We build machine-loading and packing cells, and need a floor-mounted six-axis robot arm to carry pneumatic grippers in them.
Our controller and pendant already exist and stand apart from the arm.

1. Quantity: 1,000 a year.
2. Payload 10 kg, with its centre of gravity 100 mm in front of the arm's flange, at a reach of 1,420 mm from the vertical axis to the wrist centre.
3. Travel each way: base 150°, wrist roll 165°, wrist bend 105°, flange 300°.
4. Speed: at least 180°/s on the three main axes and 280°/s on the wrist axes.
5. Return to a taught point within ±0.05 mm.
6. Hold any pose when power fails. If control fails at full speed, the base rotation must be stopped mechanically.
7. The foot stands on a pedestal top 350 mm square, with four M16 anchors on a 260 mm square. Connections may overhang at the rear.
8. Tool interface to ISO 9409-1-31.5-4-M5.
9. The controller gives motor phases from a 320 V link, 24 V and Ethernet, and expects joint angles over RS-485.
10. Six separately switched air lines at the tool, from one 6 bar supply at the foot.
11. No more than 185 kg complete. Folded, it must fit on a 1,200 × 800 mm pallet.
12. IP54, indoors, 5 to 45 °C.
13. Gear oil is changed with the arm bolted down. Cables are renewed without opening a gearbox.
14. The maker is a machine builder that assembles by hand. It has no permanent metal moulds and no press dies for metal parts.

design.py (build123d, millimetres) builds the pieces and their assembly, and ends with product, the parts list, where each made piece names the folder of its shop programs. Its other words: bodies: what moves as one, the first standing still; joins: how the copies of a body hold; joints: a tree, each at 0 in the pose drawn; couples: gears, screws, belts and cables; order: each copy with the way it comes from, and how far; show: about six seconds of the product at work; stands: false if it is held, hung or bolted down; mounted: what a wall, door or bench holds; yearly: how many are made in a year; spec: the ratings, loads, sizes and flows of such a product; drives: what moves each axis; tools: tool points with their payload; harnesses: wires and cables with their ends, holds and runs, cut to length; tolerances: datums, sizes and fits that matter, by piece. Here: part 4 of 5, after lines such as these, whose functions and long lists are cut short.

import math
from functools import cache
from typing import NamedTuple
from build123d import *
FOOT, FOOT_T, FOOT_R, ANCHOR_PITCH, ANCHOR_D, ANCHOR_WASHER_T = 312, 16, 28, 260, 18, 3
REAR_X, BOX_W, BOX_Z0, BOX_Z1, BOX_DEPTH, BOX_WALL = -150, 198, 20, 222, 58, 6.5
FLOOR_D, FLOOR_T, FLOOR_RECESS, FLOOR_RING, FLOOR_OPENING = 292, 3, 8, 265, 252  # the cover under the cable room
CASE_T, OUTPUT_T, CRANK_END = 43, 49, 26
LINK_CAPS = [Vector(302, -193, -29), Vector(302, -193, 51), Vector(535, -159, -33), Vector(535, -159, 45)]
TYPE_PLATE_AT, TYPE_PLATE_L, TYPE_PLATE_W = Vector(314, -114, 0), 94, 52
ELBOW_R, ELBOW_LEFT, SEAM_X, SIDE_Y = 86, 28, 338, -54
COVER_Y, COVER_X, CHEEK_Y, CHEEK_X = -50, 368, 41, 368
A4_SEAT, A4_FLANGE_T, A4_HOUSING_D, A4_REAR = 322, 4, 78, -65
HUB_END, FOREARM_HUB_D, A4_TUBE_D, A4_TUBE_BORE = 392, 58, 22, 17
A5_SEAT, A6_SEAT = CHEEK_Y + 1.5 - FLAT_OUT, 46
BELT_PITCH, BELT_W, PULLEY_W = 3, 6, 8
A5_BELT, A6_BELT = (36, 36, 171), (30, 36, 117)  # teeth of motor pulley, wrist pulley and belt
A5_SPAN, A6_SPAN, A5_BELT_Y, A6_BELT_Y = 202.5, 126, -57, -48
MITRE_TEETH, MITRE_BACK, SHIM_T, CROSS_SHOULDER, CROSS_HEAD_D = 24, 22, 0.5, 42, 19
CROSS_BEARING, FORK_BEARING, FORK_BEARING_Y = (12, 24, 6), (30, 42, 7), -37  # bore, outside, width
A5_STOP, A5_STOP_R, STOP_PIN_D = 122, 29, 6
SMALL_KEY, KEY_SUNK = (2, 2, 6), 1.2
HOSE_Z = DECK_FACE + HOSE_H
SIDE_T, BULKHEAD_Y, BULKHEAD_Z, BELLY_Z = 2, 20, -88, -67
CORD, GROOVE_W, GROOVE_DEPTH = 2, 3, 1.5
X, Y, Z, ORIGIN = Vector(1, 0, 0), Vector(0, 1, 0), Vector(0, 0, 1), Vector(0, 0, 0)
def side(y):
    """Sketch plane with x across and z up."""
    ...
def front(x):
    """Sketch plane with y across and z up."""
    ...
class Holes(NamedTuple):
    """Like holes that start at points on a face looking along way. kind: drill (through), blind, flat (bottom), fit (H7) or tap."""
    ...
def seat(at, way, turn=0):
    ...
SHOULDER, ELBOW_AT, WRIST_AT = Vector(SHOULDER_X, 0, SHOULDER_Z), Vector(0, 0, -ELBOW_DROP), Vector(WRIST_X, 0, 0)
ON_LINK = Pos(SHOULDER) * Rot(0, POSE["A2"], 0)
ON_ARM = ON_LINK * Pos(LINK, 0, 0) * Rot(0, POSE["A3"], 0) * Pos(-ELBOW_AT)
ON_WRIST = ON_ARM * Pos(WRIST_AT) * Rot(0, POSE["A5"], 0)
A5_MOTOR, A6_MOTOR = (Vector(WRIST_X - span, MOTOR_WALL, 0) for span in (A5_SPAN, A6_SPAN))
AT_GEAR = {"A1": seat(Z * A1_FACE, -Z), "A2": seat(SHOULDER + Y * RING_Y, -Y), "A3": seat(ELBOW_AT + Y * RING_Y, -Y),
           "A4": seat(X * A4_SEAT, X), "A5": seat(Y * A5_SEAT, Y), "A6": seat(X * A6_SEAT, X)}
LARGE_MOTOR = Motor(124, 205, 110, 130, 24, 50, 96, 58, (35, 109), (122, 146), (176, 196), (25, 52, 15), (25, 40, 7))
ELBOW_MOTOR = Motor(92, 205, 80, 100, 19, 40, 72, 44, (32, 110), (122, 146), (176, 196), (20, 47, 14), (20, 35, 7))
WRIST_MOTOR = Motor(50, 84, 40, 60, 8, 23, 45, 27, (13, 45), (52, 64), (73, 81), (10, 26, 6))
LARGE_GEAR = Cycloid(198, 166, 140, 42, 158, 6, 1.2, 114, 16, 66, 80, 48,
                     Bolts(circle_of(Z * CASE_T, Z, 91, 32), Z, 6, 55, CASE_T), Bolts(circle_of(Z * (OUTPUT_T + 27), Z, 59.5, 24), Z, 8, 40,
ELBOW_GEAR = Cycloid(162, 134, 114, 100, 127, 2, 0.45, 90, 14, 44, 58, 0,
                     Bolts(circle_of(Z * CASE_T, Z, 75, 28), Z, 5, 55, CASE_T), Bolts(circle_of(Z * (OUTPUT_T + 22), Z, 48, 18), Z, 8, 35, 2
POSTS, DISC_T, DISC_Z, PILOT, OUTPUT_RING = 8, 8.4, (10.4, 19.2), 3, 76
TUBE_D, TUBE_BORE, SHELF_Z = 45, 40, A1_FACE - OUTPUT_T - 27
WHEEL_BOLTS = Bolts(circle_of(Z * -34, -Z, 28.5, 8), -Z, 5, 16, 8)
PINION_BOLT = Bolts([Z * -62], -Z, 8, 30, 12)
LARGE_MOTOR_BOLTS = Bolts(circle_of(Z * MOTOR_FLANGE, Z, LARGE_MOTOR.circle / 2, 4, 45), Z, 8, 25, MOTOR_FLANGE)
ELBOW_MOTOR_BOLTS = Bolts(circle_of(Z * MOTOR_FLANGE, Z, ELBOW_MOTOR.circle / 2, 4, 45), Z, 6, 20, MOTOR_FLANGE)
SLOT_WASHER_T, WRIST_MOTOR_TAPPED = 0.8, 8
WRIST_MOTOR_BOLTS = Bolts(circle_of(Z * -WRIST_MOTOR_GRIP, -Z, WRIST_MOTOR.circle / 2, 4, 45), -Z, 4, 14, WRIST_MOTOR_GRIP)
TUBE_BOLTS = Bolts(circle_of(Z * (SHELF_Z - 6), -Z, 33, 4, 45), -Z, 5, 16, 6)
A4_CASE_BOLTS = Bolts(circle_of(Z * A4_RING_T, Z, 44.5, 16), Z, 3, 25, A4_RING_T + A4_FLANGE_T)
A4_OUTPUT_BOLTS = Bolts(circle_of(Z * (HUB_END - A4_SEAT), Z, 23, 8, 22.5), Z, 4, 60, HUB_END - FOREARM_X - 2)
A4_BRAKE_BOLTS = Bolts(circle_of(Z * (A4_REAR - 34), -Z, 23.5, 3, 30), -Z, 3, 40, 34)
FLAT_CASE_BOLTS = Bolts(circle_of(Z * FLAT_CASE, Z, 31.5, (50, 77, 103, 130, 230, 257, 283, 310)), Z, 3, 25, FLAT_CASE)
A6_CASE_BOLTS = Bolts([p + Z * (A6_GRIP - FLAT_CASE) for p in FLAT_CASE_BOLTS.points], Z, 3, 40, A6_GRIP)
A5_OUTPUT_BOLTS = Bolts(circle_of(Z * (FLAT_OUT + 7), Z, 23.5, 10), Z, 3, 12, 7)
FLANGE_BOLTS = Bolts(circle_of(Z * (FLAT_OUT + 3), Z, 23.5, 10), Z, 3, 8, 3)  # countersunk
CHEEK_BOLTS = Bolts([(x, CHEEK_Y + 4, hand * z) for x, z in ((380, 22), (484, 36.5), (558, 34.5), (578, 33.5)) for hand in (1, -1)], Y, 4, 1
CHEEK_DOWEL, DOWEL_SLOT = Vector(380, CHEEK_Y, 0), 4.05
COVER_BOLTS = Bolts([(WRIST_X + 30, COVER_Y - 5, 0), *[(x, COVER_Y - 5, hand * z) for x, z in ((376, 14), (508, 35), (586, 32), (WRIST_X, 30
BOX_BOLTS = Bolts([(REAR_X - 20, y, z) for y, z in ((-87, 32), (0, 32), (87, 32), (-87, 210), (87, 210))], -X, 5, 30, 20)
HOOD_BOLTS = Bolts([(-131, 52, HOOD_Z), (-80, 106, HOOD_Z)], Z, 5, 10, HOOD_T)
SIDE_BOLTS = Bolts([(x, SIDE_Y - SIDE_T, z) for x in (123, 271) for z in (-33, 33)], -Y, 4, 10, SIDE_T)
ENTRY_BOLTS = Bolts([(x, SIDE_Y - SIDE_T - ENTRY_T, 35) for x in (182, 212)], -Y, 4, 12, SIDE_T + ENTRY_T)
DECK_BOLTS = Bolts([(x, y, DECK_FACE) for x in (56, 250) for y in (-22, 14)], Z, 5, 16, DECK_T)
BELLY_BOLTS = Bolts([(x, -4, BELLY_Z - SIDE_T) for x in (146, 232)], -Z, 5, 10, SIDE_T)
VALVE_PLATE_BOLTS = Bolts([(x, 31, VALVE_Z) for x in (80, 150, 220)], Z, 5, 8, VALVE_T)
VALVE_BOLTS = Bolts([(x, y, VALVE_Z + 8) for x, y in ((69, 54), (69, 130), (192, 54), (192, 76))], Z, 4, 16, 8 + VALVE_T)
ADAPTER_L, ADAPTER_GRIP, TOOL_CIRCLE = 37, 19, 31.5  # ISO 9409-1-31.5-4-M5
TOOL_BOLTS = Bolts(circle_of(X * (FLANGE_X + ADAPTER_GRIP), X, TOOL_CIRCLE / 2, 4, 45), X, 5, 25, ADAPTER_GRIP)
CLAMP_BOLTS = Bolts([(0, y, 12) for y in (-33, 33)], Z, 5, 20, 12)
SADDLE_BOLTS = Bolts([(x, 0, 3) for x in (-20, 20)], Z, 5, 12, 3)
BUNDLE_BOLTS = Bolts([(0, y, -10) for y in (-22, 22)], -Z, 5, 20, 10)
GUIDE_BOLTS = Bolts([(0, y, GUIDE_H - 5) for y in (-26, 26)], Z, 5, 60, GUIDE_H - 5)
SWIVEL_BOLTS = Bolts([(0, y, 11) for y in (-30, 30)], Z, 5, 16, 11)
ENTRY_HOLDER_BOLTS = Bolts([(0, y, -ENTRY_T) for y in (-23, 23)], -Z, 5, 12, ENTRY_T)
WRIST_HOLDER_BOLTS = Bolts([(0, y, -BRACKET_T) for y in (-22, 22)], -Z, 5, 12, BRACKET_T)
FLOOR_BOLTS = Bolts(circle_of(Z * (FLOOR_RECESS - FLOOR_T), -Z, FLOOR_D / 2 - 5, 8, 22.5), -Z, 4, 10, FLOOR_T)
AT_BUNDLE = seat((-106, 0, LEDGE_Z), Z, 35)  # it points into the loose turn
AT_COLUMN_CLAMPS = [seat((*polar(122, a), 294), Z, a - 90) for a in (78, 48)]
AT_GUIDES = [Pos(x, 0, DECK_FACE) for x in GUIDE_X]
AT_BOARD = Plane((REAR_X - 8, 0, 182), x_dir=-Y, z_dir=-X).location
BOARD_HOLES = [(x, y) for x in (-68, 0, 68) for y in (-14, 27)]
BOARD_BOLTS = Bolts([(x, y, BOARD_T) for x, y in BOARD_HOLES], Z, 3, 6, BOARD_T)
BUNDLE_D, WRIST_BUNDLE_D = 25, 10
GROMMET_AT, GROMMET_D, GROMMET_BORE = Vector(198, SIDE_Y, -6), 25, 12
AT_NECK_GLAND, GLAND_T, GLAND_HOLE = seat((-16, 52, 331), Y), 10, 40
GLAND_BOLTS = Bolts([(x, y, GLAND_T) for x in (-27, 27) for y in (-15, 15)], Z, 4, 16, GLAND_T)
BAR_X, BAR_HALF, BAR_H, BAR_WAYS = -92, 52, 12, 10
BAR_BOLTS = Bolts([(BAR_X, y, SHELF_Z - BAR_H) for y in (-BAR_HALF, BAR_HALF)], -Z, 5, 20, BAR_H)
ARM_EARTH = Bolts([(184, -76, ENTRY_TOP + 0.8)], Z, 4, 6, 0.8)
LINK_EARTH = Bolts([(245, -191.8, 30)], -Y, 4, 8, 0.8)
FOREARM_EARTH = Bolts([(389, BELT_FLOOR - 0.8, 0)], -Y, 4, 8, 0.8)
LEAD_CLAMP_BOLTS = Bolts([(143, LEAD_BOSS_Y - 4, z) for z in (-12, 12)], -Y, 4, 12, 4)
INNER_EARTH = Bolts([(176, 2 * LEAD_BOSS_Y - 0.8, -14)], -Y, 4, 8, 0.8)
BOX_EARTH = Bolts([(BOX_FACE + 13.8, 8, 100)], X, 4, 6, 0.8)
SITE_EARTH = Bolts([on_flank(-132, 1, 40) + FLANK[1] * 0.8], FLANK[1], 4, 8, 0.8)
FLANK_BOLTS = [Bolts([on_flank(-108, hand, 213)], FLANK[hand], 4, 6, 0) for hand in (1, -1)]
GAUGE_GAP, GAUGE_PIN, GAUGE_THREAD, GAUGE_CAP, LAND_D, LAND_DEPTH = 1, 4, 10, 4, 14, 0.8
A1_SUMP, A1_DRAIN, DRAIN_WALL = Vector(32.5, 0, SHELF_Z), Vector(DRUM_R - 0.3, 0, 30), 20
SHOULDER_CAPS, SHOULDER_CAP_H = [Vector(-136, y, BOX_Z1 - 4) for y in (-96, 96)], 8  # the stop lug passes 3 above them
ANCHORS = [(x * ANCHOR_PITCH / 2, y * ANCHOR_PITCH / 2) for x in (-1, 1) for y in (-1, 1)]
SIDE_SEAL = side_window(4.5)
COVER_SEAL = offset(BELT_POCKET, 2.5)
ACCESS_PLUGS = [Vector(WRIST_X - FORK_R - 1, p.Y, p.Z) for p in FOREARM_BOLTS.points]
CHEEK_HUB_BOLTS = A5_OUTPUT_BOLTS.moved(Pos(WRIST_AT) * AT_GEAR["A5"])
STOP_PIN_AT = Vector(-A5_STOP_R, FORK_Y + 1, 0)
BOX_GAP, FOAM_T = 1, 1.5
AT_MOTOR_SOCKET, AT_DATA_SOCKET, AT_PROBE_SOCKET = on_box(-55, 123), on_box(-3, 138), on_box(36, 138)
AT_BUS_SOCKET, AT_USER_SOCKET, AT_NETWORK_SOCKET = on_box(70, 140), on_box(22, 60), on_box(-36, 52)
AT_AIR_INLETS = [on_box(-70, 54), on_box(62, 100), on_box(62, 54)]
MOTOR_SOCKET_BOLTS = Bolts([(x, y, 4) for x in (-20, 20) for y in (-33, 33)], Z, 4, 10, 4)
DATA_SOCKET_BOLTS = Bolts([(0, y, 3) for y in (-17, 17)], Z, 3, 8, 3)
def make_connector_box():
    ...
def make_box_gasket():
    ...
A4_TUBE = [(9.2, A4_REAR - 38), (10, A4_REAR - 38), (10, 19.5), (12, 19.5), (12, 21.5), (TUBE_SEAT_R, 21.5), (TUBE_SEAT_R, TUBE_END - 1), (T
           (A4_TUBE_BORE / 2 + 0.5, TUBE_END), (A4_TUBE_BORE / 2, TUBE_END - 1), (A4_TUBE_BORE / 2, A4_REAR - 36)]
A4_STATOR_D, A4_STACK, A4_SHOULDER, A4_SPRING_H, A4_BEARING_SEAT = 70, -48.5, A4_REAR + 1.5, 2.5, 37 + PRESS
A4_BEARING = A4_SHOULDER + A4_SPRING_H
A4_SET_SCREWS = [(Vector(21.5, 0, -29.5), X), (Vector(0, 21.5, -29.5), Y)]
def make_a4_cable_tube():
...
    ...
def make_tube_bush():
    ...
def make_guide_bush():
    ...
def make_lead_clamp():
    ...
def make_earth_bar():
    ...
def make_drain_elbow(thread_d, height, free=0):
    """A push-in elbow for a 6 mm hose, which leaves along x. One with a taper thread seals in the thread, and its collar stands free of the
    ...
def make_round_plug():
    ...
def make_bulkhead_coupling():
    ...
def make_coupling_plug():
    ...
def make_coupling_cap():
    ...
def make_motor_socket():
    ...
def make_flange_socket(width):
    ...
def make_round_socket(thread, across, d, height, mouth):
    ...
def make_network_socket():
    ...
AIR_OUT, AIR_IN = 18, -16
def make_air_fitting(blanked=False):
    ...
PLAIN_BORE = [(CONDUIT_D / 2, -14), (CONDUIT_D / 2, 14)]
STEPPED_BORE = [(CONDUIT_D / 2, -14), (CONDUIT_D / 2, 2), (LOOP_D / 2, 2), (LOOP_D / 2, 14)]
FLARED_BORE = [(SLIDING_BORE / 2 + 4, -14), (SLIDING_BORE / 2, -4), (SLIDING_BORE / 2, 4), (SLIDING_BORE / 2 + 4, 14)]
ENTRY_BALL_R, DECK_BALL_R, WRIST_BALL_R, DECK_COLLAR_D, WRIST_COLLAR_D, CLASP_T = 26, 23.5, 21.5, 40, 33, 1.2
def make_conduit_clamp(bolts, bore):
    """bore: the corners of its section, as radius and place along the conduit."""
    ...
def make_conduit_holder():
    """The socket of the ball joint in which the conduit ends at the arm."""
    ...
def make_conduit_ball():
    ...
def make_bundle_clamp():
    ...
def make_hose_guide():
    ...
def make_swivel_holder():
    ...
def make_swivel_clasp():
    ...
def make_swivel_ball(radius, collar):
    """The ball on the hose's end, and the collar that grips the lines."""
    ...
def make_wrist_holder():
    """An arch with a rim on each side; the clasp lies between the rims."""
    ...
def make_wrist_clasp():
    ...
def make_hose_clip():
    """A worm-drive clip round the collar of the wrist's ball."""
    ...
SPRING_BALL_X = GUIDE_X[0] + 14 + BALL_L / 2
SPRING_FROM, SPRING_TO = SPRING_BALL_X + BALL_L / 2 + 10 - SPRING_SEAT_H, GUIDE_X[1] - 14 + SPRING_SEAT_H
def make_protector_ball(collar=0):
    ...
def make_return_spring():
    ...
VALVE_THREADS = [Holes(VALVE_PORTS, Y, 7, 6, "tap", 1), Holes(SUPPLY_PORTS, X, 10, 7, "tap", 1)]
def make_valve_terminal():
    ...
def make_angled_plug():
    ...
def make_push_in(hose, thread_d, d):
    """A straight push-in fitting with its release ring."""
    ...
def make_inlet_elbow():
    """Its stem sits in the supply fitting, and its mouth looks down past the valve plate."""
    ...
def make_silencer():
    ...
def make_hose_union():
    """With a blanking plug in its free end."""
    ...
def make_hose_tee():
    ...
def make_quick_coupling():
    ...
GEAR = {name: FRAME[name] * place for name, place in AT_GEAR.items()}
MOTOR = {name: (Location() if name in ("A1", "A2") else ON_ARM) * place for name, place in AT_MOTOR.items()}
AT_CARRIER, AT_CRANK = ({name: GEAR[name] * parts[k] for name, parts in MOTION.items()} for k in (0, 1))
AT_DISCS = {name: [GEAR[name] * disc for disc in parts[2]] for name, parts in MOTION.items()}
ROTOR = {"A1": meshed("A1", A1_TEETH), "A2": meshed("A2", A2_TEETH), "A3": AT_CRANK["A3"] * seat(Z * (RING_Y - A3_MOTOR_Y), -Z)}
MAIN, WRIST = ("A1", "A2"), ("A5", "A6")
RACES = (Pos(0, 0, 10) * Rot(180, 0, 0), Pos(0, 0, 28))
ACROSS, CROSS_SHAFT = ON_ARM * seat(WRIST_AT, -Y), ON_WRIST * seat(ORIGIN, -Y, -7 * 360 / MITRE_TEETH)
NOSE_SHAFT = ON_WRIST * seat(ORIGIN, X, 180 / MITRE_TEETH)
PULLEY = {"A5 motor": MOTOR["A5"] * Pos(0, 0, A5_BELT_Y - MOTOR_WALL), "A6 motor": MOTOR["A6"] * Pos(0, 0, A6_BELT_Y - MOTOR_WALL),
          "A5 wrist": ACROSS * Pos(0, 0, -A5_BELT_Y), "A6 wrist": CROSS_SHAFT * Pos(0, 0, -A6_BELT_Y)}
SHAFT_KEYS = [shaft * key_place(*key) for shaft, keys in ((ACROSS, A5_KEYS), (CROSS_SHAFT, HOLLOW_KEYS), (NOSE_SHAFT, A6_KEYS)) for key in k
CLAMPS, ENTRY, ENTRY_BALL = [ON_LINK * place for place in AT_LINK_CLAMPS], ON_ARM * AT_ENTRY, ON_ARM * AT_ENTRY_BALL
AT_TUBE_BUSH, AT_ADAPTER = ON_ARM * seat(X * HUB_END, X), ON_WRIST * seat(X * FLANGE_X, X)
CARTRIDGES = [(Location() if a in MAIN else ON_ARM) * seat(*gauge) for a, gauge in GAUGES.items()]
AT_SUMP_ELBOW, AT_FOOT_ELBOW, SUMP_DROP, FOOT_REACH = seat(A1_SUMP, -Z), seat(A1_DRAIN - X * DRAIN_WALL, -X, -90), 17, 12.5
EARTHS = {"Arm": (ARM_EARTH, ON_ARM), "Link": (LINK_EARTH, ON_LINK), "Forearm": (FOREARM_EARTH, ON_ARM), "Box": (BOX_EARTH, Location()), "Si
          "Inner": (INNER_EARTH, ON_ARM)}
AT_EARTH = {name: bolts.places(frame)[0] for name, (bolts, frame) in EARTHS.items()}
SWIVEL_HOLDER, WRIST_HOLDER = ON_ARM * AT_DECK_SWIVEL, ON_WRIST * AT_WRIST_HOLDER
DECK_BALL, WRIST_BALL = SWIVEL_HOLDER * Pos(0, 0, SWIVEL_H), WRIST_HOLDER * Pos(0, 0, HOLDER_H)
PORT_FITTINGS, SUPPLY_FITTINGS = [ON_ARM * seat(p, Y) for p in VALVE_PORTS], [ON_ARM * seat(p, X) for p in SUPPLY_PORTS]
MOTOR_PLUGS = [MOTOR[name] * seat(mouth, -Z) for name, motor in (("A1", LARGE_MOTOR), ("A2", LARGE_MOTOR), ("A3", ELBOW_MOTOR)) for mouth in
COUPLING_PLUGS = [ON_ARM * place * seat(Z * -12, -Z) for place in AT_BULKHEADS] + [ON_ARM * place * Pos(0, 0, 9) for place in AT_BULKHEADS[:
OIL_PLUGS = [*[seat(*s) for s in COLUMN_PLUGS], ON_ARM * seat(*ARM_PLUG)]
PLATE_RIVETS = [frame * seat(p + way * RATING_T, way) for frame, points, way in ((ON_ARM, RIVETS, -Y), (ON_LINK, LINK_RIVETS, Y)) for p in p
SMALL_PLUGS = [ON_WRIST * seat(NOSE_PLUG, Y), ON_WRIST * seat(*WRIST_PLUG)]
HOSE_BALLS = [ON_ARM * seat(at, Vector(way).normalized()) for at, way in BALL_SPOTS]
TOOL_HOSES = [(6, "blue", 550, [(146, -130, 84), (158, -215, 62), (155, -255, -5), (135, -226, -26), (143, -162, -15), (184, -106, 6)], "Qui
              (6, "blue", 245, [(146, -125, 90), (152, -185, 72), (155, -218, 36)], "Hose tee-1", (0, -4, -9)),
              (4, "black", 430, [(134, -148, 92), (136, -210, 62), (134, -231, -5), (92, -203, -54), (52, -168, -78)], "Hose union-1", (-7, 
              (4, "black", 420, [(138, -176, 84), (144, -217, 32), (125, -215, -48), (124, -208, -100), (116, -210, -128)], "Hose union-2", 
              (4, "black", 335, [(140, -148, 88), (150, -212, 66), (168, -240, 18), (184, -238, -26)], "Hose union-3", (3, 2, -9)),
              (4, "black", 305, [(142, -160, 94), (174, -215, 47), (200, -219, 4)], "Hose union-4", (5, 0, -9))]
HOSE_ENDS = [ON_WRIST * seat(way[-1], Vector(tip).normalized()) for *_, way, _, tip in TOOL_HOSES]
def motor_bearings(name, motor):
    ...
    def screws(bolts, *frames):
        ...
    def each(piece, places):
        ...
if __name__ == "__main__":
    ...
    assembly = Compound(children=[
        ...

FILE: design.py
        *each(make_stud(14, 3, 10, 8, 0.5, 5), [p * Pos(Z) for p in OIL_PLUGS]),  # Oil plug
        *each(make_ring(6.2, 9.9, 0, 1), SMALL_PLUGS),  # Small sealing ring
        *each(make_stud(10, 2, 6, 7, 0.5, 3), [p * Pos(Z) for p in SMALL_PLUGS]),  # Small plug
        *each(make_stud(13, 3, 8, 7, 2), [ON_LINK * seat(p, -Y) for p in LINK_CAPS]),  # Thread cap
        *each(make_stud(16, SHOULDER_CAP_H, 8, 8, 2), [Pos(p) for p in SHOULDER_CAPS]),  # Shoulder cap
        *each(make_cartridge(), CARTRIDGES),  # Mastering cartridge
        AT_SUMP_ELBOW * make_drain_elbow(6, SUMP_DROP),  # Sump elbow-1
        AT_FOOT_ELBOW * make_drain_elbow(10, FOOT_REACH, 3),  # Drain elbow-1
        seat(A1_DRAIN + X * 2, X) * make_set_screw(10, 8),  # Drain plug-1
        *[screw for bolts in FLANK_BOLTS for screw in screws(bolts)],  # Flank screw
        *each(make_ring(17, 30, 0, ANCHOR_WASHER_T), [Pos(x, y, FOOT_T) for x, y in ANCHORS]),  # Anchor washer
        *each(make_anchor_screw(), [Pos(x, y, FOOT_T + ANCHOR_WASHER_T) for x, y in ANCHORS]),  # Anchor screw
        ON_ARM * make_rating_plate(),  # Rating plate-1
        ON_LINK * make_type_plate(),  # Type plate-1
        *each(make_stud(3.6, 1, 2.03, 5, 0.9), PLATE_RIVETS),  # Plate rivet

        GEAR["A3"] * make_gear_case(ELBOW_GEAR),  # A3 reducer case-1
        AT_CARRIER["A3"] * make_gear_carrier(ELBOW_GEAR),  # A3 reducer carrier-1
        AT_CRANK["A3"] * make_gear_crank(ELBOW_GEAR),  # A3 reducer crank-1
        *each(make_gear_disc(ELBOW_GEAR), AT_DISCS["A3"]),  # A3 reducer disc
        *each(make_main_race(ELBOW_GEAR, True), [GEAR["A3"] * p for p in RACES]),  # A3 bearing outer ring
        *each(make_main_race(ELBOW_GEAR, False), [GEAR["A3"] * p for p in RACES]),  # A3 bearing inner ring
        GEAR["A3"] * Pos(0, 0, CASE_T - 5) * make_shaft_seal(ELBOW_GEAR.output_d, ELBOW_GEAR.pin_circle + 2, 5),  # A3 reducer seal-1
        GEAR["A3"] * Pos(0, 0, -0.75) * make_o_ring(ELBOW_GEAR.spigot),  # A3 case O-ring-1
        *screws(ELBOW_GEAR.case_bolts, GEAR["A3"]),  # A3 case screw
        *screws(ELBOW_GEAR.output_bolts, AT_CARRIER["A3"]),  # A3 output screw
        MOTOR["A3"] * make_motor_housing(ELBOW_MOTOR, ELBOW_MOTOR_BOLTS),  # A3 motor housing-1
        MOTOR["A3"] * make_motor_stator(ELBOW_MOTOR),  # A3 motor stator-1
        ROTOR["A3"] * make_motor_rotor(ELBOW_MOTOR),  # A3 motor rotor-1
        MOTOR["A3"] * make_motor_brake(ELBOW_MOTOR),  # A3 motor brake-1
        MOTOR["A3"] * make_motor_resolver(ELBOW_MOTOR),  # A3 motor resolver-1
        *each(make_motor_bearing(ELBOW_MOTOR), motor_bearings("A3", ELBOW_MOTOR)),  # A3 motor bearing
        MOTOR["A3"] * make_shaft_seal(*ELBOW_MOTOR.seal),  # A3 motor seal-1
        ROTOR["A3"] * key_seat(ELBOW_MOTOR)[0] * make_key(*key_seat(ELBOW_MOTOR)[1]),  # A3 key-1
        MOTOR["A3"] * Pos(0, 0, -0.75) * make_o_ring(ELBOW_MOTOR.spigot),  # A3 motor O-ring-1
        *screws(ELBOW_MOTOR_BOLTS, MOTOR["A3"]),  # A3 motor screw

        GEAR["A4"] * make_a4_gear_case(),  # A4 reducer case-1
        GEAR["A4"] * make_a4_gear_output(),  # A4 flexspline-1
        GEAR["A4"] * make_a4_rollers(),  # A4 crossed rollers-1
        GEAR["A4"] * make_a4_wave_generator(),  # A4 wave generator-1
        GEAR["A4"] * make_a4_motor_housing(),  # A4 motor housing-1
        GEAR["A4"] * make_a4_rotor_shaft(),  # A4 rotor shaft-1
        GEAR["A4"] * make_a4_stator(),  # A4 stator-1
        GEAR["A4"] * make_ring(40, 49.8, A4_STACK - 1.5, A4_STACK + 11.5),  # A4 rotor-1
        GEAR["A4"] * Pos(0, 0, A4_BEARING) * make_inner_ring(25, 37, 7),  # A4 bearing inner ring-1
        GEAR["A4"] * Pos(0, 0, A4_BEARING) * make_outer_ring(25, 37, 7),  # A4 bearing outer ring-1
        GEAR["A4"] * Pos(0, 0, A4_SHOULDER) * make_wave_spring(32, 36.5, A4_SPRING_H),  # A4 wave spring-1
        GEAR["A4"] * make_a4_brake(),  # A4 brake-1
        GEAR["A4"] * make_a4_brake_disc(),  # A4 brake disc-1
        GEAR["A4"] * make_a4_brake_hub(),  # A4 brake hub-1
        GEAR["A4"] * make_a4_resolver(),  # A4 resolver-1
        GEAR["A4"] * make_ring(25.04, 34, A4_REAR - 33, A4_REAR - 21),  # A4 resolver rotor-1
        GEAR["A4"] * make_a4_cable_tube(),  # A4 cable tube-1
        *screws(A4_BRAKE_BOLTS, GEAR["A4"]),  # A4 brake screw
        *screws(A4_CASE_BOLTS, GEAR["A4"]),  # A4 case screw
        *screws(A4_OUTPUT_BOLTS, GEAR["A4"]),  # A4 output screw
        *each(make_set_screw(10, 10), [ON_ARM * seat(p, X) for p in ACCESS_PLUGS]),  # Access plug
        *each(make_set_screw(3, 4), [GEAR["A4"] * seat(p - way * 0.5, way) for p, way in A4_SET_SCREWS]),  # Set screw

        *each(make_wrist_motor_housing(), [MOTOR[a] for a in WRIST]),  # Wrist motor housing
        *each(make_motor_stator(WRIST_MOTOR), [MOTOR[a] for a in WRIST]),  # Wrist motor stator
        *each(make_motor_rotor(WRIST_MOTOR), [MOTOR[a] for a in WRIST]),  # Wrist motor rotor
        *each(make_motor_brake(WRIST_MOTOR), [MOTOR[a] for a in WRIST]),  # Wrist motor brake
        *each(make_motor_resolver(WRIST_MOTOR), [MOTOR[a] for a in WRIST]),  # Wrist motor resolver
        *each(make_motor_bearing(WRIST_MOTOR), [p for a in WRIST for p in motor_bearings(a, WRIST_MOTOR)]),  # Wrist motor bearing
        *each(make_key(*key_seat(WRIST_MOTOR)[1]), [MOTOR[a] * key_seat(WRIST_MOTOR)[0] for a in WRIST]),  # Wrist motor key
        *screws(WRIST_MOTOR_BOLTS, MOTOR["A5"], MOTOR["A6"]),  # Wrist motor screw
        *each(make_ring(4.3, 9, 0, SLOT_WASHER_T), [p * Pos(0, 0, -SLOT_WASHER_T) for a in WRIST for p in WRIST_MOTOR_BOLTS.places(MOTOR[a])]),  # Wrist motor washer
        PULLEY["A5 motor"] * make_pulley(A5_BELT[0], 8, True),  # A5 motor pulley-1
        PULLEY["A6 motor"] * make_pulley(A6_BELT[0], 8, True),  # A6 motor pulley-1
        PULLEY["A5 wrist"] * make_pulley(A5_BELT[1], 6, False),  # A5 wrist pulley-1
        PULLEY["A6 wrist"] * make_pulley(A6_BELT[1], CROSS_HEAD_D, False),  # A6 wrist pulley-1
        ON_ARM * seat((A5_MOTOR.X, A5_BELT_Y, 0), Y) * make_belt(A5_BELT, A5_SPAN),  # A5 belt-1
        ON_ARM * seat((A6_MOTOR.X, A6_BELT_Y, 0), Y) * make_belt(A6_BELT, A6_SPAN),  # A6 belt-1
        GEAR["A5"] * make_flat_gear_case(),  # A5 reducer case-1
        GEAR["A6"] * make_flat_gear_case(),  # A6 reducer case-1
        GEAR["A5"] * make_ring(*INPUT_BEARING),  # A5 input bearing-1
        GEAR["A6"] * make_ring(*INPUT_BEARING),  # A6 input bearing-1
        ON_ARM * Pos(WRIST_AT) * AT_GEAR["A5"] * make_flat_gear_output(),  # A5 flexspline-1
        GEAR["A6"] * make_flat_gear_output(),  # A6 flexspline-1
        ON_ARM * Pos(WRIST_AT) * AT_GEAR["A5"] * make_flat_wave_generator(),  # A5 wave generator-1
        NOSE_SHAFT * Pos(0, 0, A6_SEAT) * make_flat_wave_generator(),  # A6 wave generator-1
        ACROSS * make_a5_input_shaft(),  # A5 input shaft-1
        CROSS_SHAFT * make_a6_hollow_shaft(),  # A6 hollow shaft-1
        NOSE_SHAFT * make_a6_input_shaft(),  # A6 input shaft-1
        *each(make_mitre_gear(), [CROSS_SHAFT, NOSE_SHAFT]),  # Mitre gear
        *each(make_ring(12.05, 15.5, MITRE_BACK - SHIM_T, MITRE_BACK), [CROSS_SHAFT, NOSE_SHAFT]),  # Mitre shim
        *each(make_key(*SMALL_KEY), SHAFT_KEYS),  # Shaft key
        *each(make_inner_ring(*CROSS_BEARING), [CROSS_SHAFT * Pos(0, 0, z) for z in CROSS_STATIONS]),  # Cross bearing inner ring
        *each(make_outer_ring(*CROSS_BEARING), [CROSS_SHAFT * Pos(0, 0, z) for z in CROSS_STATIONS]),  # Cross bearing outer ring
        CROSS_SHAFT * Pos(0, 0, MITRE_BACK + CROSS_BEARING[2]) * make_bearing_spacer(),  # Bearing spacer-1
        CROSS_SHAFT * Pos(0, 0, PILOT_Z) * make_inner_ring(6, 13, 5),  # Pilot bearing inner ring-1
        CROSS_SHAFT * Pos(0, 0, PILOT_Z) * make_outer_ring(6, 13, 5),  # Pilot bearing outer ring-1
        NOSE_SHAFT * Pos(0, 0, MITRE_BACK) * make_inner_ring(12, 28, 8),  # Nose bearing inner ring-1
        NOSE_SHAFT * Pos(0, 0, MITRE_BACK) * make_outer_ring(12, 28, 8),  # Nose bearing outer ring-1
        ON_ARM * seat(WRIST_AT + Y * FORK_BEARING_Y, Y) * make_inner_ring(*FORK_BEARING),  # Fork bearing inner ring-1
        ON_ARM * seat(WRIST_AT + Y * FORK_BEARING_Y, Y) * make_outer_ring(*FORK_BEARING),  # Fork bearing outer ring-1
        ON_WRIST * seat(STOP_PIN_AT + Y * 7, -Y) * make_ring(0, STOP_PIN_D, 0, 12),  # Stop pin-1
        *screws(FLAT_CASE_BOLTS, GEAR["A5"]),  # A5 case screw
        *screws(A6_CASE_BOLTS, GEAR["A6"]),  # A6 case screw
        *screws(CHEEK_HUB_BOLTS, ON_ARM),  # A5 output screw
        *each(make_sunk_screw(FLANGE_BOLTS.size, FLANGE_BOLTS.length), FLANGE_BOLTS.places(GEAR["A6"])),  # Flange screw
        *screws(CHEEK_BOLTS, ON_ARM),  # Cheek screw
        ON_ARM * seat(CHEEK_DOWEL - Y * 7, Y) * make_ring(0, 4, 0, 12),  # Cheek dowel-1
        ON_ARM * side(COVER_Y + GROOVE_DEPTH / 2).location * make_laid_o_ring(COVER_SEAL),  # Cover O-ring-1
        *screws(COVER_BOLTS, ON_ARM),  # Cover screw

        Pos(0, 0, 0) * make_connector_box(),  # Connector box-1

        front(REAR_X - (BOX_GAP + FOAM_T) / 2).location * make_box_gasket(),  # Box gasket-1
        *each(make_ring(5.3, 10, 0, BOX_GAP), [seat(p, -X) for p in BOX_BOLTS.tapped().points]),  # Box washer
        *screws(BOX_BOLTS),  # Box screw
        AT_MOTOR_SOCKET * make_motor_socket(),  # Motor socket-1
        *screws(MOTOR_SOCKET_BOLTS, AT_MOTOR_SOCKET),  # Motor socket screw
        AT_DATA_SOCKET * make_flange_socket(21),  # Data socket-1
        AT_PROBE_SOCKET * make_flange_socket(14),  # Mastering socket-1
        *screws(DATA_SOCKET_BOLTS, AT_DATA_SOCKET, AT_PROBE_SOCKET),  # Data socket screw
        AT_BUS_SOCKET * make_round_socket(16, 20, 14, 12, 9),  # Bus socket-1
        AT_USER_SOCKET * make_round_socket(20, 38, 38, 20, 4),  # Supply socket-1
        AT_NETWORK_SOCKET * make_network_socket(),  # Network socket-1
        *each(make_air_fitting(), [AT_AIR_INLETS[0], ON_ARM * AT_AIR_BULKHEAD]),  # Air fitting
        *each(make_air_fitting(True), AT_AIR_INLETS[1:]),  # Spare air fitting
        AT_BOARD * make_resolver_board(),  # Resolver board-1
        *each(make_standoff(), [AT_BOARD * Pos(x, y, 0) for x, y in BOARD_HOLES]),  # Standoff
        *screws(BOARD_BOLTS, AT_BOARD),  # Board screw
        AT_BUNDLE * make_bundle_clamp(),  # Bundle clamp-1
        *screws(BUNDLE_BOLTS, AT_BUNDLE),  # Bundle clamp screw
        AT_NECK_GLAND * make_gland_frame(),  # Neck gland-1
        AT_NECK_GLAND * make_gland_insert(),  # Neck gland insert-1
        *screws(GLAND_BOLTS, AT_NECK_GLAND),  # Neck gland screw
        AT_TUBE_BUSH * make_tube_bush(),  # Tube bush-1
        GEAR["A4"] * seat(Z * A4_TUBE[0][1], -Z) * make_guide_bush(),  # Guide bush-1
        ON_ARM * make_lead_clamp(),  # Lead clamp-1
        *screws(LEAD_CLAMP_BOLTS, ON_ARM),  # Lead clamp screw
        Pos(0, 0, 0) * make_earth_bar(),  # Earth bar-1
        *screws(BAR_BOLTS),  # Earth bar screw
        *screws(ARM_EARTH, ON_ARM),  # Arm earth screw
        *screws(LINK_EARTH, ON_LINK),  # Link earth screw
        *screws(FOREARM_EARTH, ON_ARM),  # Forearm earth screw
        *screws(BOX_EARTH),  # Box earth screw
        *screws(SITE_EARTH),  # Site earth screw
        *screws(INNER_EARTH, ON_ARM),  # Inner earth screw
        *each(make_ring(4.3, 8, -0.8, 0), AT_EARTH.values()),  # Earth washer
        Pos(0, 0, 0) * make_cable_hood(),  # Cable hood-1
        *screws(HOOD_BOLTS),  # Hood screw
        *each(make_round_plug(), MOTOR_PLUGS),  # Motor plug
        *each(make_conduit_clamp(SADDLE_BOLTS, PLAIN_BORE), AT_COLUMN_CLAMPS),  # Saddle clamp
        *screws(SADDLE_BOLTS, *AT_COLUMN_CLAMPS),  # Saddle clamp screw
        CLAMPS[0] * make_conduit_clamp(CLAMP_BOLTS, STEPPED_BORE),  # Conduit clamp-1
        CLAMPS[1] * make_conduit_clamp(CLAMP_BOLTS, FLARED_BORE),  # Sliding clamp-1
        *screws(CLAMP_BOLTS, *CLAMPS),  # Conduit clamp screw
        ENTRY * make_conduit_holder(),  # Conduit holder-1
        ENTRY_BALL * make_conduit_ball(),  # Conduit ball-1
        *screws(ENTRY_HOLDER_BOLTS, ENTRY),  # Conduit holder screw
        ON_ARM * make_side_plate(),  # Side plate-1
        ON_ARM * side(SIDE_Y + GROOVE_DEPTH / 2).location * make_laid_o_ring(SIDE_SEAL),  # Side O-ring-1
        *screws(SIDE_BOLTS, ON_ARM),  # Side plate screw
        ON_ARM * seat(GROMMET_AT, -Y) * make_grommet(),  # Grommet-1
        ON_ARM * make_conduit_bracket(),  # Conduit bracket-1
        *screws(ENTRY_BOLTS, ON_ARM),  # Conduit bracket screw

        ON_ARM * make_connector_plate(),  # Connector plate-1
        *screws(BELLY_BOLTS, ON_ARM),  # Connector plate screw
        *each(make_bulkhead_coupling(), [ON_ARM * place for place in AT_BULKHEADS]),  # Bulkhead coupling
        *each(make_nut(20, 24, 4), [ON_ARM * place * seat(Z * -SIDE_T, -Z) for place in AT_BULKHEADS]),  # Coupling nut
        ON_ARM * AT_AIR_BULKHEAD * seat(Z * -SIDE_T, -Z) * make_nut(16, 19, 4),  # Air fitting nut-1
        *each(make_coupling_plug(), COUPLING_PLUGS),  # Coupling plug
        ON_ARM * AT_BULKHEADS[-1] * Pos(0, 0, 9) * make_coupling_cap(),  # Coupling cap-1
        ON_ARM * make_hose_plate(),  # Hose plate-1
        *screws(DECK_BOLTS, ON_ARM),  # Hose plate screw
        ON_ARM * make_valve_plate(),  # Valve plate-1
        *screws(VALVE_PLATE_BOLTS, ON_ARM),  # Valve plate screw
        ON_ARM * make_valve_terminal(),  # Valve terminal-1
        *screws(VALVE_BOLTS, ON_ARM),  # Valve terminal screw
        *each(make_nut(4, 7, 3.2, 1.8), [ON_ARM * seat(p, -Z) for p in VALVE_BOLTS.tapped().points]),  # Valve terminal nut
        ON_ARM * make_angled_plug(),  # Bus plug-1
        *each(make_push_in(6, 7, 10), PORT_FITTINGS[:2]),  # Large port fitting
        *each(make_push_in(4, 7, 10), PORT_FITTINGS[2:]),  # Small port fitting
        *each(make_push_in(8, 10, 14), SUPPLY_FITTINGS),  # Supply fitting
        ON_ARM * make_inlet_elbow(),  # Inlet elbow-1
        *each(make_silencer(), SUPPLY_FITTINGS[1:]),  # Silencer
        *each(make_hose_guide(), [ON_ARM * place for place in AT_GUIDES]),  # Hose guide
        *screws(GUIDE_BOLTS, *[ON_ARM * place for place in AT_GUIDES]),  # Hose guide screw
        ON_ARM * seat((SPRING_BALL_X, 0, HOSE_Z), X, 90) * make_protector_ball(10),  # Spring seat ball-1
        ON_ARM * seat((SPRING_FROM, 0, HOSE_Z), X) * make_return_spring(),  # Return spring-1
        SWIVEL_HOLDER * make_swivel_holder(),  # Swivel holder-1
        DECK_BALL * make_swivel_ball(DECK_BALL_R, DECK_COLLAR_D),  # Swivel ball-1
        SWIVEL_HOLDER * make_swivel_clasp(),  # Swivel clasp-1
        *screws(SWIVEL_BOLTS, SWIVEL_HOLDER),  # Swivel holder screw
        WRIST_HOLDER * make_wrist_holder(),  # Wrist holder-1
        WRIST_BALL * make_swivel_ball(WRIST_BALL_R, WRIST_COLLAR_D),  # Wrist ball-1
        WRIST_HOLDER * make_wrist_clasp(),  # Wrist clasp-1
        WRIST_BALL * make_hose_clip(),  # Hose clip-1
        *screws(WRIST_HOLDER_BOLTS, WRIST_HOLDER),  # Wrist holder screw
        *each(make_protector_ball(), HOSE_BALLS),  # Protector ball
        HOSE_ENDS[0] * make_quick_coupling(),  # Quick coupling-1
        HOSE_ENDS[1] * make_hose_tee(),  # Hose tee-1
        *each(make_hose_union(), HOSE_ENDS[2:]),  # Hose union
        GEAR["A6"] * make_bracket_collar(),  # Bracket collar-1
        ON_WRIST * make_wrist_bracket(),  # Wrist bracket-1
        AT_ADAPTER * make_tool_adapter(),  # Tool adapter-1
        AT_ADAPTER * Pos(0, TOOL_CIRCLE / 2, -5) * make_diamond_pin(5, 12, 5),  # Tool dowel-1
        AT_ADAPTER * Pos(BUSH_AT) * Rot(0, 0, 45) * make_pin_bush(),  # Pin bush-1
        *screws(TOOL_BOLTS, ON_WRIST),  # Tool screw
    ])


# ======== Product

ORANGE, BLACK, NYLON = "#ff7a24 paint", "#1c1c1e paint", "#2c2d31 plastic"


def made(name, material, finish):
    return {name: {"folder": name.lower().replace(" ", "_"), "material": material, "finish": finish}}


def bought(what, material, finish, grams, *threads, **more):
    threads = [t for holes in threads for t in (holes.threads() if isinstance(holes, Holes) else [holes])]
    return {"bought": what, "material": material, "finish": finish, "grams": grams, **({"threads": threads} if threads else {}), **more}


def thread(d, pitch, z0, z1, male=True):
    return {"male": male, "d": d, "pitch": pitch, "from": [0, 0, z0], "to": [0, 0, z1]}


def motor_parts(kind, what, grams, housing=(), rotor=()):
    looks = (("housing", "aluminium", BLACK, housing), ("stator", "electrical steel", "copper", ()), ("rotor", "steel", "bright steel", rotor),
             ("brake", "steel", "blackened steel", ()), ("resolver", "electrical steel", "copper", ()), ("bearing", "bearing steel", "bright steel", ()),
             ("seal", "rubber FKM", "black rubber", ()))
    return {f"{kind} motor {part}": bought(what, material, finish, g, *threads) for (part, material, finish, threads), g in zip(looks, grams)}


def reducer_parts(kind, what, gear, grams):
    parts = (("reducer case", ()), ("reducer carrier", [gear.output_bolts.tapped()]), ("reducer crank", [WHEEL_BOLTS.tapped()] if gear.bore else ()),
             ("reducer disc", ()), ("bearing outer ring", ()), ("bearing inner ring", ()))
    return {**{f"{kind} {part}": bought(what, "bearing steel", "bright steel", g, *threads) for (part, threads), g in zip(parts, grams)},
            f"{kind} reducer seal": bought(what, "rubber FKM", "black rubber", 25)}


SCREWS = {"Main case screw": LARGE_GEAR.case_bolts, "Main output screw": LARGE_GEAR.output_bolts, "Gear wheel screw": WHEEL_BOLTS, "Pinion screw": PINION_BOLT,
          "Main motor screw": LARGE_MOTOR_BOLTS, "Tube screw": TUBE_BOLTS, "Base cover screw": FLOOR_BOLTS, "A3 case screw": ELBOW_GEAR.case_bolts, "A3 output screw": ELBOW_GEAR.output_bolts,
          "A3 motor screw": ELBOW_MOTOR_BOLTS, "A4 brake screw": A4_BRAKE_BOLTS, "A4 case screw": A4_CASE_BOLTS, "A4 output screw": A4_OUTPUT_BOLTS,
          "Wrist motor screw": WRIST_MOTOR_BOLTS, "A5 case screw": FLAT_CASE_BOLTS, "A6 case screw": A6_CASE_BOLTS, "A5 output screw": A5_OUTPUT_BOLTS, "Flange screw": FLANGE_BOLTS,
          "Cheek screw": CHEEK_BOLTS, "Cover screw": COVER_BOLTS, "Box screw": BOX_BOLTS, "Motor socket screw": MOTOR_SOCKET_BOLTS, "Data socket screw": DATA_SOCKET_BOLTS,
          "Board screw": BOARD_BOLTS, "Bundle clamp screw": BUNDLE_BOLTS, "Earth bar screw": BAR_BOLTS, "Neck gland screw": GLAND_BOLTS, "Hood screw": HOOD_BOLTS,
          "Saddle clamp screw": SADDLE_BOLTS, "Conduit clamp screw": CLAMP_BOLTS, "Side plate screw": SIDE_BOLTS, "Conduit bracket screw": ENTRY_BOLTS, "Connector plate screw": BELLY_BOLTS,
          "Hose plate screw": DECK_BOLTS, "Valve plate screw": VALVE_PLATE_BOLTS, "Valve terminal screw": VALVE_BOLTS, "Hose guide screw": GUIDE_BOLTS,
          "Conduit holder screw": ENTRY_HOLDER_BOLTS, "Wrist holder screw": WRIST_HOLDER_BOLTS,
          "Swivel holder screw": SWIVEL_BOLTS, "Tool screw": TOOL_BOLTS, "Lead clamp screw": LEAD_CLAMP_BOLTS, "Flank screw": FLANK_BOLTS[0], **{f"{name} earth screw": bolts for name, (bolts, _) in EARTHS.items()}}
DRY_SCREWS = ("Valve terminal screw", "Earth bar screw", "Board screw", *[f"{name} earth screw" for name in EARTHS])  # locked by a nut, or bare to carry the earth
SCREW_FINISH = {"Main output screw": "blackened steel", "Tool screw": "blackened steel", "Cheek screw": "blackened steel", "A5 output screw": ORANGE, "Flank screw": "blackened steel"}
A4_GEAR = "strain wave reducer, size 20, flanged, with a 21 mm hollow shaft, 80 to 1, 34 N m, with heavy crossed roller bearing (6 mm rollers on 74 mm, C0 24.3 kN) for 300 N m of tilt"
A4_MOTOR = "frameless torque motor 70 x 10, bore 40, 0.75 N m, 320 V winding"
A4_BRAKE, A4_RESOLVER = "spring-applied hollow brake 0.8 N m, 24 V, bore 25", "hollow resolver, size 21, bore 25"
FLAT_GEARS = {a: f"strain wave reducer, flat unit 20, {ratio} to 1, {torque} N m, with crossed roller bearing and input bearing" for a, ratio, torque in (("A5", 100, 28), ("A6", 50, 17))}
SWIVEL, ROUND_SWIVEL = "ball-joint hose holder with end collar, for conduit 22", "round ball-joint hose holder with end collar and M5 inserts, for conduit 22"
BLOCK_SWIVEL = "ball-joint conduit holder with M5 inserts, for conduit 25"
NECK_GLAND = f"split cable entry frame with gel insert, IP65, for a bundle of {BUNDLE_D} mm"

PIECES = {
    **made("Base", "ductile iron", BLACK), **made("Column", "ductile iron", ORANGE), **made("Connector box", "aluminium A356", BLACK),
    **{k: v for name in ("Link arm", "Arm housing", "Forearm", "Belt cover", "Fork cheek", "Wrist body") for k, v in made(name, "aluminium A356", ORANGE).items()},
    **{k: v for name in ("A1 gear wheel", "A2 gear wheel", "A1 pinion", "A2 pinion") for k, v in made(name, "case-hardening steel 16MnCr5", "steel").items()},
    **{k: v for name in ("A1 cable tube", "A4 rotor shaft", "A5 input shaft", "A6 hollow shaft", "A6 input shaft", "Bearing spacer") for k, v in made(name, "steel C45", "steel").items()},
    **{k: v for name in ("Base cover", "Hose plate", "Side plate", "Conduit bracket", "Connector plate") for k, v in made(name, "structural steel S355", "zinc steel").items()},
    **made("Wrist bracket", "stainless steel 304", "stainless steel"), **made("Bracket collar", "aluminium 6061-T6", "aluminium"),
    **made("Tool flange", "stainless steel 303", "stainless steel"), **made("Tool adapter", "aluminium 6061-T6", "aluminium"), **made("A4 motor housing", "aluminium 6061-T6", "aluminium"),
    **made("A4 cable tube", "aluminium 6061-T6", "aluminium"), **made("Valve plate", "aluminium 5052-H32", "aluminium"), **made("Cable hood", "structural steel S355", BLACK),
    **made("Box gasket", "foam", "black rubber"), **made("Resolver board", "FR4", "green"), **made("A1 buffer", "acetal (POM)", "white plastic"), **made("Tube liner", "acetal (POM)", "white plastic"),
    **reducer_parts("Main", "cycloidal reducer, hollow, size 200, 41 to 1, 700 N m, with angular-contact bearings", LARGE_GEAR, (3450, 2950, 1000, 770, 170, 160)),
    **reducer_parts("A3", "cycloidal reducer, size 160, 99 to 1, 300 N m, with angular-contact bearings", ELBOW_GEAR, (2350, 2300, 850, 550, 105, 100)),
    **motor_parts("Main", "AC servomotor 1.9 kW, 6 N m, 320 V, with shaft seal, resolver and 24 V brake 13 N m", (2300, 3300, 2500, 1100, 200, 130, 8), rotor=[PINION_BOLT.tapped()]),
    **motor_parts("A3", "AC servomotor 0.95 kW, 3 N m, 320 V, with shaft seal, resolver and 24 V brake 4 N m", (1400, 1800, 1400, 600, 170, 100, 6)),
    **motor_parts("Wrist", "AC servomotor 200 W, 0.45 N m, 320 V, with resolver, 24 V brake 0.6 N m and flying leads", (160, 350, 220, 110, 25, 15), housing=[WRIST_MOTOR_BOLTS.tapped(WRIST_MOTOR_TAPPED)]),
    "A4 reducer case": bought(A4_GEAR, "alloy steel", "grey steel", 800), "A4 flexspline": bought(A4_GEAR, "bearing steel", "bright steel", 440, A4_OUTPUT_BOLTS.tapped()),
    "A4 crossed rollers": bought(A4_GEAR, "bearing steel", "bright steel", 50), "A4 wave generator": bought(A4_GEAR, "alloy steel", "bright steel", 180),
    "A4 wave spring": bought("wave spring washer 32 x 36.5 x 0.4, 4 free, 40 N, to preload a ball bearing of 37", "spring steel", "blackened steel", 0.8, flexible=True),
    "A4 stator": bought(A4_MOTOR, "electrical steel", "copper", 190), "A4 rotor": bought(A4_MOTOR, "steel", "grey steel", 65),
    "A4 brake": bought(A4_BRAKE, "steel", "blackened steel", 210), "A4 brake disc": bought(A4_BRAKE, "steel", "grey steel", 16), "A4 brake hub": bought(A4_BRAKE, "steel", "bright steel", 14),
    "A4 resolver": bought(A4_RESOLVER, "electrical steel", "copper", 110), "A4 resolver rotor": bought(A4_RESOLVER, "electrical steel", "grey steel", 35),
    **{f"{a} reducer case": bought(what, "alloy steel", "grey steel", 290) for a, what in FLAT_GEARS.items()},
    **{f"{a} flexspline": bought(what, "bearing steel", "bright steel", 190, FLANGE_BOLTS.tapped()) for a, what in FLAT_GEARS.items()},
    **{f"{a} wave generator": bought(what, "alloy steel", "bright steel", 90) for a, what in FLAT_GEARS.items()},
    **{f"{a} input bearing": bought(what, "bearing steel", "bright steel", 4) for a, what in FLAT_GEARS.items()},
    **{f"{name} pulley": bought(f"timing pulley HTD 3M, {teeth} teeth, 6 mm belt, bore {bore} with keyway", "aluminium", "aluminium", 16)
       for name, teeth, bore in (("A5 motor", A5_BELT[0], 8), ("A6 motor", A6_BELT[0], 8), ("A5 wrist", A5_BELT[1], 6), ("A6 wrist", A6_BELT[1], CROSS_HEAD_D))},
    **{f"{a} belt": bought(f"timing belt HTD 3M, 3 mm pitch, 6 wide, endless, {BELT_PITCH * teeth[2]} long", "rubber", "black rubber", 7, flexible=True) for a, teeth in (("A5", A5_BELT), ("A6", A6_BELT))},
    "Mitre gear": bought("bevel gear, module 1, 24 teeth, 1 to 1, case-hardened, bore 12 with keyway", "case-hardening steel 16MnCr5", "grey steel", 16),
    "Mitre shim": bought("shim pack 12 x 15.5, peeled to 0.2 to 0.8 to set the mesh, steel", "steel", "bright steel", 0.3),
    **{f"{name} bearing {ring} ring": {"bought": f"BEARING {size}"} for name, size in (("A4", 6805), ("Cross", 6901), ("Nose", 6001), ("Pilot", 686)) for ring in ("inner", "outer")},  # sealed on both sides
    **{f"Fork bearing {ring} ring": bought("ball bearing 6806-2RS, 30 x 42 x 7", "bearing steel", "bright steel", 13) for ring in ("inner", "outer")},
    **{f"{name} O-ring": {"bought": f"ORING {bore}x2"} for name, bore in (("Main case", LARGE_GEAR.spigot), ("A3 case", ELBOW_GEAR.spigot), ("Output", OUTPUT_RING),
                                                                          ("Main motor", LARGE_MOTOR.spigot), ("A3 motor", ELBOW_MOTOR.spigot), ("Tube", TUBE_D + 1), ("Base", FLOOR_RING))},
    **{f"{name} O-ring": bought(f"O-ring {bore} x {CORD}, NBR, laid in an oblong groove", "rubber NBR", "black rubber", grams) for name, bore, grams in (("Cover", 217, 2.7), ("Side", 113, 1.4))},
    "Tube shaft seal": bought("rotary shaft seal 45 x 62 x 8, type AS with dust lip, nbr", "rubber NBR", "black rubber", 18),
    "Pinion key": bought("parallel key DIN6885 A 8 x 7 x 32, steel C45", "steel C45", "steel", 13), "A3 key": bought("parallel key DIN6885 A 6 x 6 x 20, steel C45", "steel C45", "steel", 5),
    **{name: bought(f"parallel key DIN6885 A {w} x {h} x {length}, steel C45", "steel C45", "steel", length / 35)
       for name, (w, h, length) in (("Wrist motor key", key_seat(WRIST_MOTOR)[1]), ("Shaft key", SMALL_KEY))},
    **{name: {"bought": f"{'ISO10642' if b is FLANGE_BOLTS else 'ISO4762'} M{b.size}x{b.length}" + " thread lock" * (name not in DRY_SCREWS), "finish": SCREW_FINISH.get(name, "zinc steel")} for name, b in SCREWS.items()},
    "Set screw": {"bought": "ISO4026 M3x4 thread lock"}, "Cheek dowel": {"bought": "ISO2338 4x12"}, "Box washer": {"bought": "ISO7089 M5"}, "Wrist motor washer": {"bought": "ISO7089 M4"},
    "Access plug": {"bought": "ISO4026 M10x10 thread lock"}, "Stop pin": {"bought": f"ISO2338 {STOP_PIN_D}x12"}, "Tool dowel": bought("diamond locating pin 5 x 12, hardened", "steel", "bright steel", 1.6),
    "Anchor screw": bought("floor anchor screw M16, hexagon head, class 8.8", "steel", "zinc steel", 68, thread(16, 2, 0, -FOOT_T - ANCHOR_WASHER_T)), "Anchor washer": {"bought": "ISO7089 M16", "finish": "zinc steel"},
    "Pin bush": bought(f"hardened locating bush 5 x {BUSH_D} x {BUSH_L}, with a flat ground {BUSH_FLAT} from its axis", "steel", "bright steel", 3.4),
    "Rating plate": bought("rating plate 48 x 15, anodised", "aluminium", "aluminium", 1.5), "Type plate": bought(f"type plate {TYPE_PLATE_L} x {TYPE_PLATE_W}, anodised", "aluminium", "aluminium", 10.5),
    "Plate rivet": bought("round-head grooved drive stud ISO 8746, 2 x 5", "steel", "zinc steel", 0.2),
    "Valve terminal nut": {"bought": "ISO10511 M4"},
    "Earth washer": bought("serrated lock washer DIN6798 A for an M4 earth screw", "spring steel", "zinc steel", 0.3),
    "Earth bar": bought(f"earth terminal bar, {BAR_WAYS} screw terminals to 4 mm2", "brass", "brass", 80),
    "Stop buffer": bought("polyurethane stop buffer 20 x 8, stud M6", "polyurethane", "white plastic", 6, thread(6, 1, 0, -6)),
    "Oil plug": bought("screw plug DIN908 M10x1, steel, hexagon socket 5", "steel", ORANGE, 8, thread(10, 1, 0, -8)),
    "Small plug": bought("screw plug M6, steel, hexagon socket 3", "steel", "zinc steel", 2, thread(6, 1, 0, -7)),
    **{f"{name} sealing ring": bought(f"flat sealing ring DIN 7603 {d} x {d + 4} x 1, copper, for M{d}", "copper", "copper", grams) for name, d, grams in (("Oil", 10, 0.6), ("Small", 6, 0.4))},
    "Thread cap": bought("threaded blanking cap M8", "PA6", "white plastic", 1, thread(8, 1.25, 0, -7)),
    "Shoulder cap": bought("threaded cover knob M8", "PA6", "white plastic", 3, thread(8, 1.25, 0, -8)),
    "Mastering cartridge": bought("gauge cartridge M8 with sprung pin and protective cap", "steel", "stainless steel", 6, thread(8, 1.25, GAUGE_GAP + GAUGE_PIN + GAUGE_THREAD, GAUGE_GAP + GAUGE_PIN)),
    "Sump elbow": bought("long push-in swivel elbow for 6 mm hose, M6, FKM seals", "brass", "nickel", 16, thread(6, 1, 0, -6)),
    "Drain elbow": bought("push-in swivel elbow for 6 mm hose, taper thread DIN 158 M10x1 with thread sealant, FKM hose seal", "brass", "nickel", 17, thread(10, 1, 0, -6)),
    "Drain plug": bought("taper screw plug DIN906 M10x1 with thread sealant, hexagon socket 5", "steel", "zinc steel", 4, thread(10, 1, 0, -8)),
    "Standoff": bought("hexagon standoff M3 x 8, male and female", "brass", "brass", 2, thread(3, 0.5, -8, -14), thread(3, 0.5, 0, -6, False)),
    "Grommet": bought(f"slit cable entry grommet with gel lining, IP65, for a {GROMMET_D} mm hole in a 2 mm panel", "rubber", "black rubber", 5),
    "Neck gland": bought(NECK_GLAND, "PA6-GF30", NYLON, 28), "Neck gland insert": bought(NECK_GLAND, "rubber", "black rubber", 8),
    "Tube bush": bought(f"slit strain relief bush for a {A4_TUBE_BORE} mm bore", "rubber", "black rubber", 2.4),
    "Guide bush": bought(f"slit bush with a rounded mouth, for a {A4_TUBE_BORE} mm bore", "PA6", NYLON, 1.3),
    "Lead clamp": bought(f"hinged cable clamp with rubber liner, for a bundle of {WRIST_BUNDLE_D} mm", "PA6", NYLON, 8),
    "Motor socket": bought("heavy-duty panel socket, 42 contacts and earth, 400 V 10 A", "aluminium", "light grey paint", 170),
    "Data socket": bought("push-pull hybrid panel socket, 6 contacts", "zinc", "nickel", 45), "Mastering socket": bought("push-pull panel socket, 4 contacts", "zinc", "nickel", 35),
    "Bus socket": bought("panel feed-through M12, 4 pins, D-coded, with a socket on each side", "brass", "nickel", 25, thread(16, 1.5, 0, -12)),
    "Supply socket": bought("panel socket M23, 6 pins, with cap", "brass", "nickel", 120, thread(20, 1.5, 0, -12)),
    "Network socket": bought("push-pull RJ45 panel coupler, with a jack on each side", "zinc", "nickel", 50, thread(20, 1.5, 0, -12)),
    "Air fitting": bought("push-in bulkhead fitting for 8 mm hose, M16x1.5", "brass", "nickel", 35, thread(16, 1.5, 0, AIR_IN)),
    "Spare air fitting": bought("push-in bulkhead fitting for 8 mm hose, M16x1.5, with blanking plug", "brass", "nickel", 37, thread(16, 1.5, 0, AIR_IN)),
    "Air fitting nut": bought("panel nut M16x1.5", "brass", "nickel", 4, thread(16, 1.5, 0, 4, False)), "Coupling nut": bought("panel nut M20x1.5", "brass", "nickel", 6, thread(20, 1.5, 0, 4, False)),
    "Bulkhead coupling": bought("circular bulkhead coupling, 6 pins", "brass", "nickel", 45, thread(20, 1.5, 0, -12), thread(20, 1.5, 4, 9)),
    "Coupling plug": bought("circular cable plug with coupling nut, 6 pins", "brass", "nickel", 80, thread(20, 1.5, -4.5, 0, False)),
    "Coupling cap": bought("screw cap for a circular coupling", "brass", "nickel", 20, thread(20, 1.5, -4.5, 0, False)),
    "Motor plug": bought("M23 cable plug with quick lock", "brass", "nickel", 110), "Bus plug": bought("angled M12 plug, 4 pins, D-coded", "PA6", NYLON, 30),
    "Conduit clamp": bought("hinged system clamp that couples conduit 29 to conduit 25", "PA6-GF30", NYLON, 70),
    "Sliding clamp": bought("hinged system clamp with a sliding insert for conduit 25", "PA6-GF30", NYLON, 60),
    "Conduit holder": bought(BLOCK_SWIVEL, "PA6-GF30", NYLON, 65, ENTRY_HOLDER_BOLTS.tapped()), "Conduit ball": bought(BLOCK_SWIVEL, "PA6-GF30", "#55575c plastic", 35),
    "Bundle clamp": bought(f"block clamp with rubber liner, bore {BUNDLE_D}, tapped M5", "aluminium", "aluminium", 90, BUNDLE_BOLTS.tapped()),
    "Saddle clamp": bought("hinged saddle clamp for conduit 29", "PA6-GF30", NYLON, 50), "Hose guide": bought("sliding hose guide for conduit 22", "PA6-GF30", NYLON, 80),
    "Swivel holder": bought(SWIVEL, "PA6-GF30", NYLON, 130), "Swivel ball": bought(SWIVEL, "PA6-GF30", NYLON, 50), "Swivel clasp": bought(SWIVEL, "stainless steel", "stainless steel", 12),
    "Wrist holder": bought(ROUND_SWIVEL, "PA6-GF30", NYLON, 75, WRIST_HOLDER_BOLTS.tapped()), "Wrist ball": bought(ROUND_SWIVEL, "PA6-GF30", NYLON, 40),
    "Wrist clasp": bought(ROUND_SWIVEL, "stainless steel", "stainless steel", 9),
    "Hose clip": bought("worm-drive hose clip DIN 3017, 25 to 40, 9 wide", "stainless steel", "stainless steel", 17),
    **{name: bought(f"straight push-in fitting for {hose} mm hose, M{d}x1", "brass", "#2a7de1 plastic", grams, thread(d, 1, 0, -5))
       for name, hose, d, grams in (("Large port fitting", 6, 7, 4), ("Small port fitting", 4, 7, 5), ("Supply fitting", 8, 10, 9))},
    "Inlet elbow": bought("push-in elbow for an 8 mm hose, with an 8 mm stem", "PBT", "#d8d8d4 plastic", 5),
    "Silencer": bought("sintered plastic silencer with an 8 mm push-in stem", "HDPE", "white plastic", 3),

    "Quick coupling": bought("self-sealing quick coupling, bore 5, with push-in end for 6 mm hose", "brass", "nickel", 50),
    "Hose tee": bought("push-in tee for 6 mm hose", "PA6", NYLON, 6), "Hose union": bought("push-in union for 4 mm hose, with blanking plug", "PA6", NYLON, 3),
    "Protector ball": bought("split protector ball, bore 30", "PA6", NYLON, 40), "Spring seat ball": bought("split ball with spring seat for conduit 22", "PA6", NYLON, 45),
    "Return spring": bought("hose return spring 2.5 x 46.5 x 400 free", "stainless steel", "stainless steel", 85),
    "Valve terminal": bought("valve terminal, six 3/2 valves, normally closed, 24 V, with bus node", "aluminium", "#e4e4e2 paint", 750, *VALVE_THREADS),
}


def copies(name, first, last=None):
    return [f"{name}-{k}" for k in range(first, (last or first) + 1)]


def one(*names):
    return [f"{name}-1" for name in names]


def screw_set(name, k=1):
    count = len(SCREWS[name].points)
    return copies(name, (k - 1) * count + 1, k * count)


def bearing(name, k=1):
    return [f"{name} bearing {ring} ring-{k}" for ring in ("outer", "inner")]


def fixed_motor(kind, k=1):
    return [f"{kind} motor {part}-{k}" for part in ("housing", "stator", "brake", "resolver", "seal") if f"{kind} motor {part}" in PIECES] + copies(f"{kind} motor bearing", 2 * k - 1, 2 * k)


def earth(name):
    return [f"Earth washer-{list(EARTHS).index(name) + 1}", f"{name} earth screw-1"]


def swivel(name):
    return [f"{name} {part}-1" for part in ("holder", "ball", "clasp")]


def flat_gear(axis):
    return one(*[f"{axis} {part}" for part in ("reducer case", "input bearing", "flexspline", "wave generator")])


def gear_case(kind, k=1):
    return [f"{kind} reducer case-{k}", f"{kind} reducer seal-{k}", *copies(f"{kind} bearing outer ring", 2 * k - 1, 2 * k)]


def gear_output(kind, k=1):
    return [f"{kind} reducer carrier-{k}", *copies(f"{kind} bearing inner ring", 2 * k - 1, 2 * k)]


def whole_gear(kind, k=1):
    return [*gear_case(kind, k), *gear_output(kind, k), f"{kind} reducer crank-{k}", *copies(f"{kind} reducer disc", 2 * k - 1, 2 * k)]


BEADS = {f"protector ball on the hose {k}": link for k, link in enumerate(("arm", "arm", "forearm", "wrist"), 1)}
END_FITTINGS = [fitting for *_, fitting, _ in TOOL_HOSES]
PORT_COPIES = [*copies("Large port fitting", 1, 2), *copies("Small port fitting", 1, 4)]
BODIES = {
    "base": ["Base-1"],
    "column": ["Column-1", "Tube shaft seal-1", "Cable hood-1", "Neck gland-1", "Neck gland insert-1", *screw_set("Neck gland screw"), *screw_set("Hood screw"), *copies("A1 buffer", 1, 2), *copies("Motor plug", 1, 4),
               *copies("Oil plug", 1, 3), *copies("Oil sealing ring", 1, 3), *copies("Mastering cartridge", 1, 2),
               *[c for k in (1, 2) for c in (*gear_case("Main", k), *fixed_motor("Main", k), f"Main case O-ring-{k}", f"Main motor O-ring-{k}", f"Saddle clamp-{k}",
                                             *screw_set("Main case screw", k), *screw_set("Main motor screw", k), *screw_set("Saddle clamp screw", k))]],
    "link arm": ["Link arm-1", *gear_output("Main", 2), *gear_output("A3"), *copies("Output O-ring", 2, 3), *screw_set("Main output screw", 2), *screw_set("A3 output screw"),
                 *copies("Stop buffer", 1, 4), *copies("Thread cap", 1, 4), *one("Conduit clamp", "Sliding clamp"), *copies("Conduit clamp screw", 1, 4), *earth("Link"),
                 "Type plate-1", *copies("Plate rivet", 5, 8)],
    "arm": ["Arm housing-1", *gear_case("A3"), *fixed_motor("A3"), "Oil plug-4", "Oil sealing ring-4", "Air fitting-2", *PORT_COPIES, *copies("Supply fitting", 1, 3), *copies("Silencer", 1, 2), "Inlet elbow-1",
            *one("A3 case O-ring", "A3 motor O-ring", "A4 reducer case", "A4 crossed rollers", "A4 motor housing", "A4 stator", "A4 bearing outer ring", "A4 wave spring", "A4 brake", "A4 resolver", "Lead clamp", "Side plate", "Side O-ring", "Grommet",
                 "Conduit bracket", "Connector plate", "Coupling cap", "Air fitting nut", "Hose plate", "Valve plate", "Valve terminal", "Bus plug", "Spring seat ball", "Return spring",
                 "Rating plate", "Conduit holder", "Conduit ball"),
            *swivel("Swivel"), *earth("Arm"), *earth("Inner"), *copies("Mastering cartridge", 3, 4), *copies("Plate rivet", 1, 4),
            *copies("Motor plug", 5, 6), *copies("Bulkhead coupling", 1, 3), *copies("Coupling nut", 1, 3), *copies("Coupling plug", 1, 5),
            *copies("Hose guide", 1, 2), *copies("Hose guide screw", 1, 4), *copies("Valve terminal nut", 1, 4),
            *[c for name in ("A3 case", "A3 motor", "A4 brake", "A4 case", "Side plate", "Conduit bracket", "Connector plate", "Hose plate", "Valve plate", "Valve terminal",
                             "Swivel holder", "Conduit holder", "Lead clamp") for c in screw_set(f"{name} screw")]],
    "forearm": [*one("Forearm", "Belt cover", "Cover O-ring", "Fork cheek", "A4 flexspline", "A4 cable tube", "A5 flexspline", "A5 belt", "A6 belt", "Fork bearing outer ring", "Tube bush", "Guide bush"),
                *earth("Forearm"), *copies("Access plug", 1, len(ACCESS_PLUGS)), "Mastering cartridge-5",
                *fixed_motor("Wrist", 1), *fixed_motor("Wrist", 2), *copies("Wrist motor screw", 1, 8), *copies("Wrist motor washer", 1, 8), "Cheek dowel-1",
                *[c for name in ("A4 output", "A5 output", "Cheek", "Cover") for c in screw_set(f"{name} screw")]],
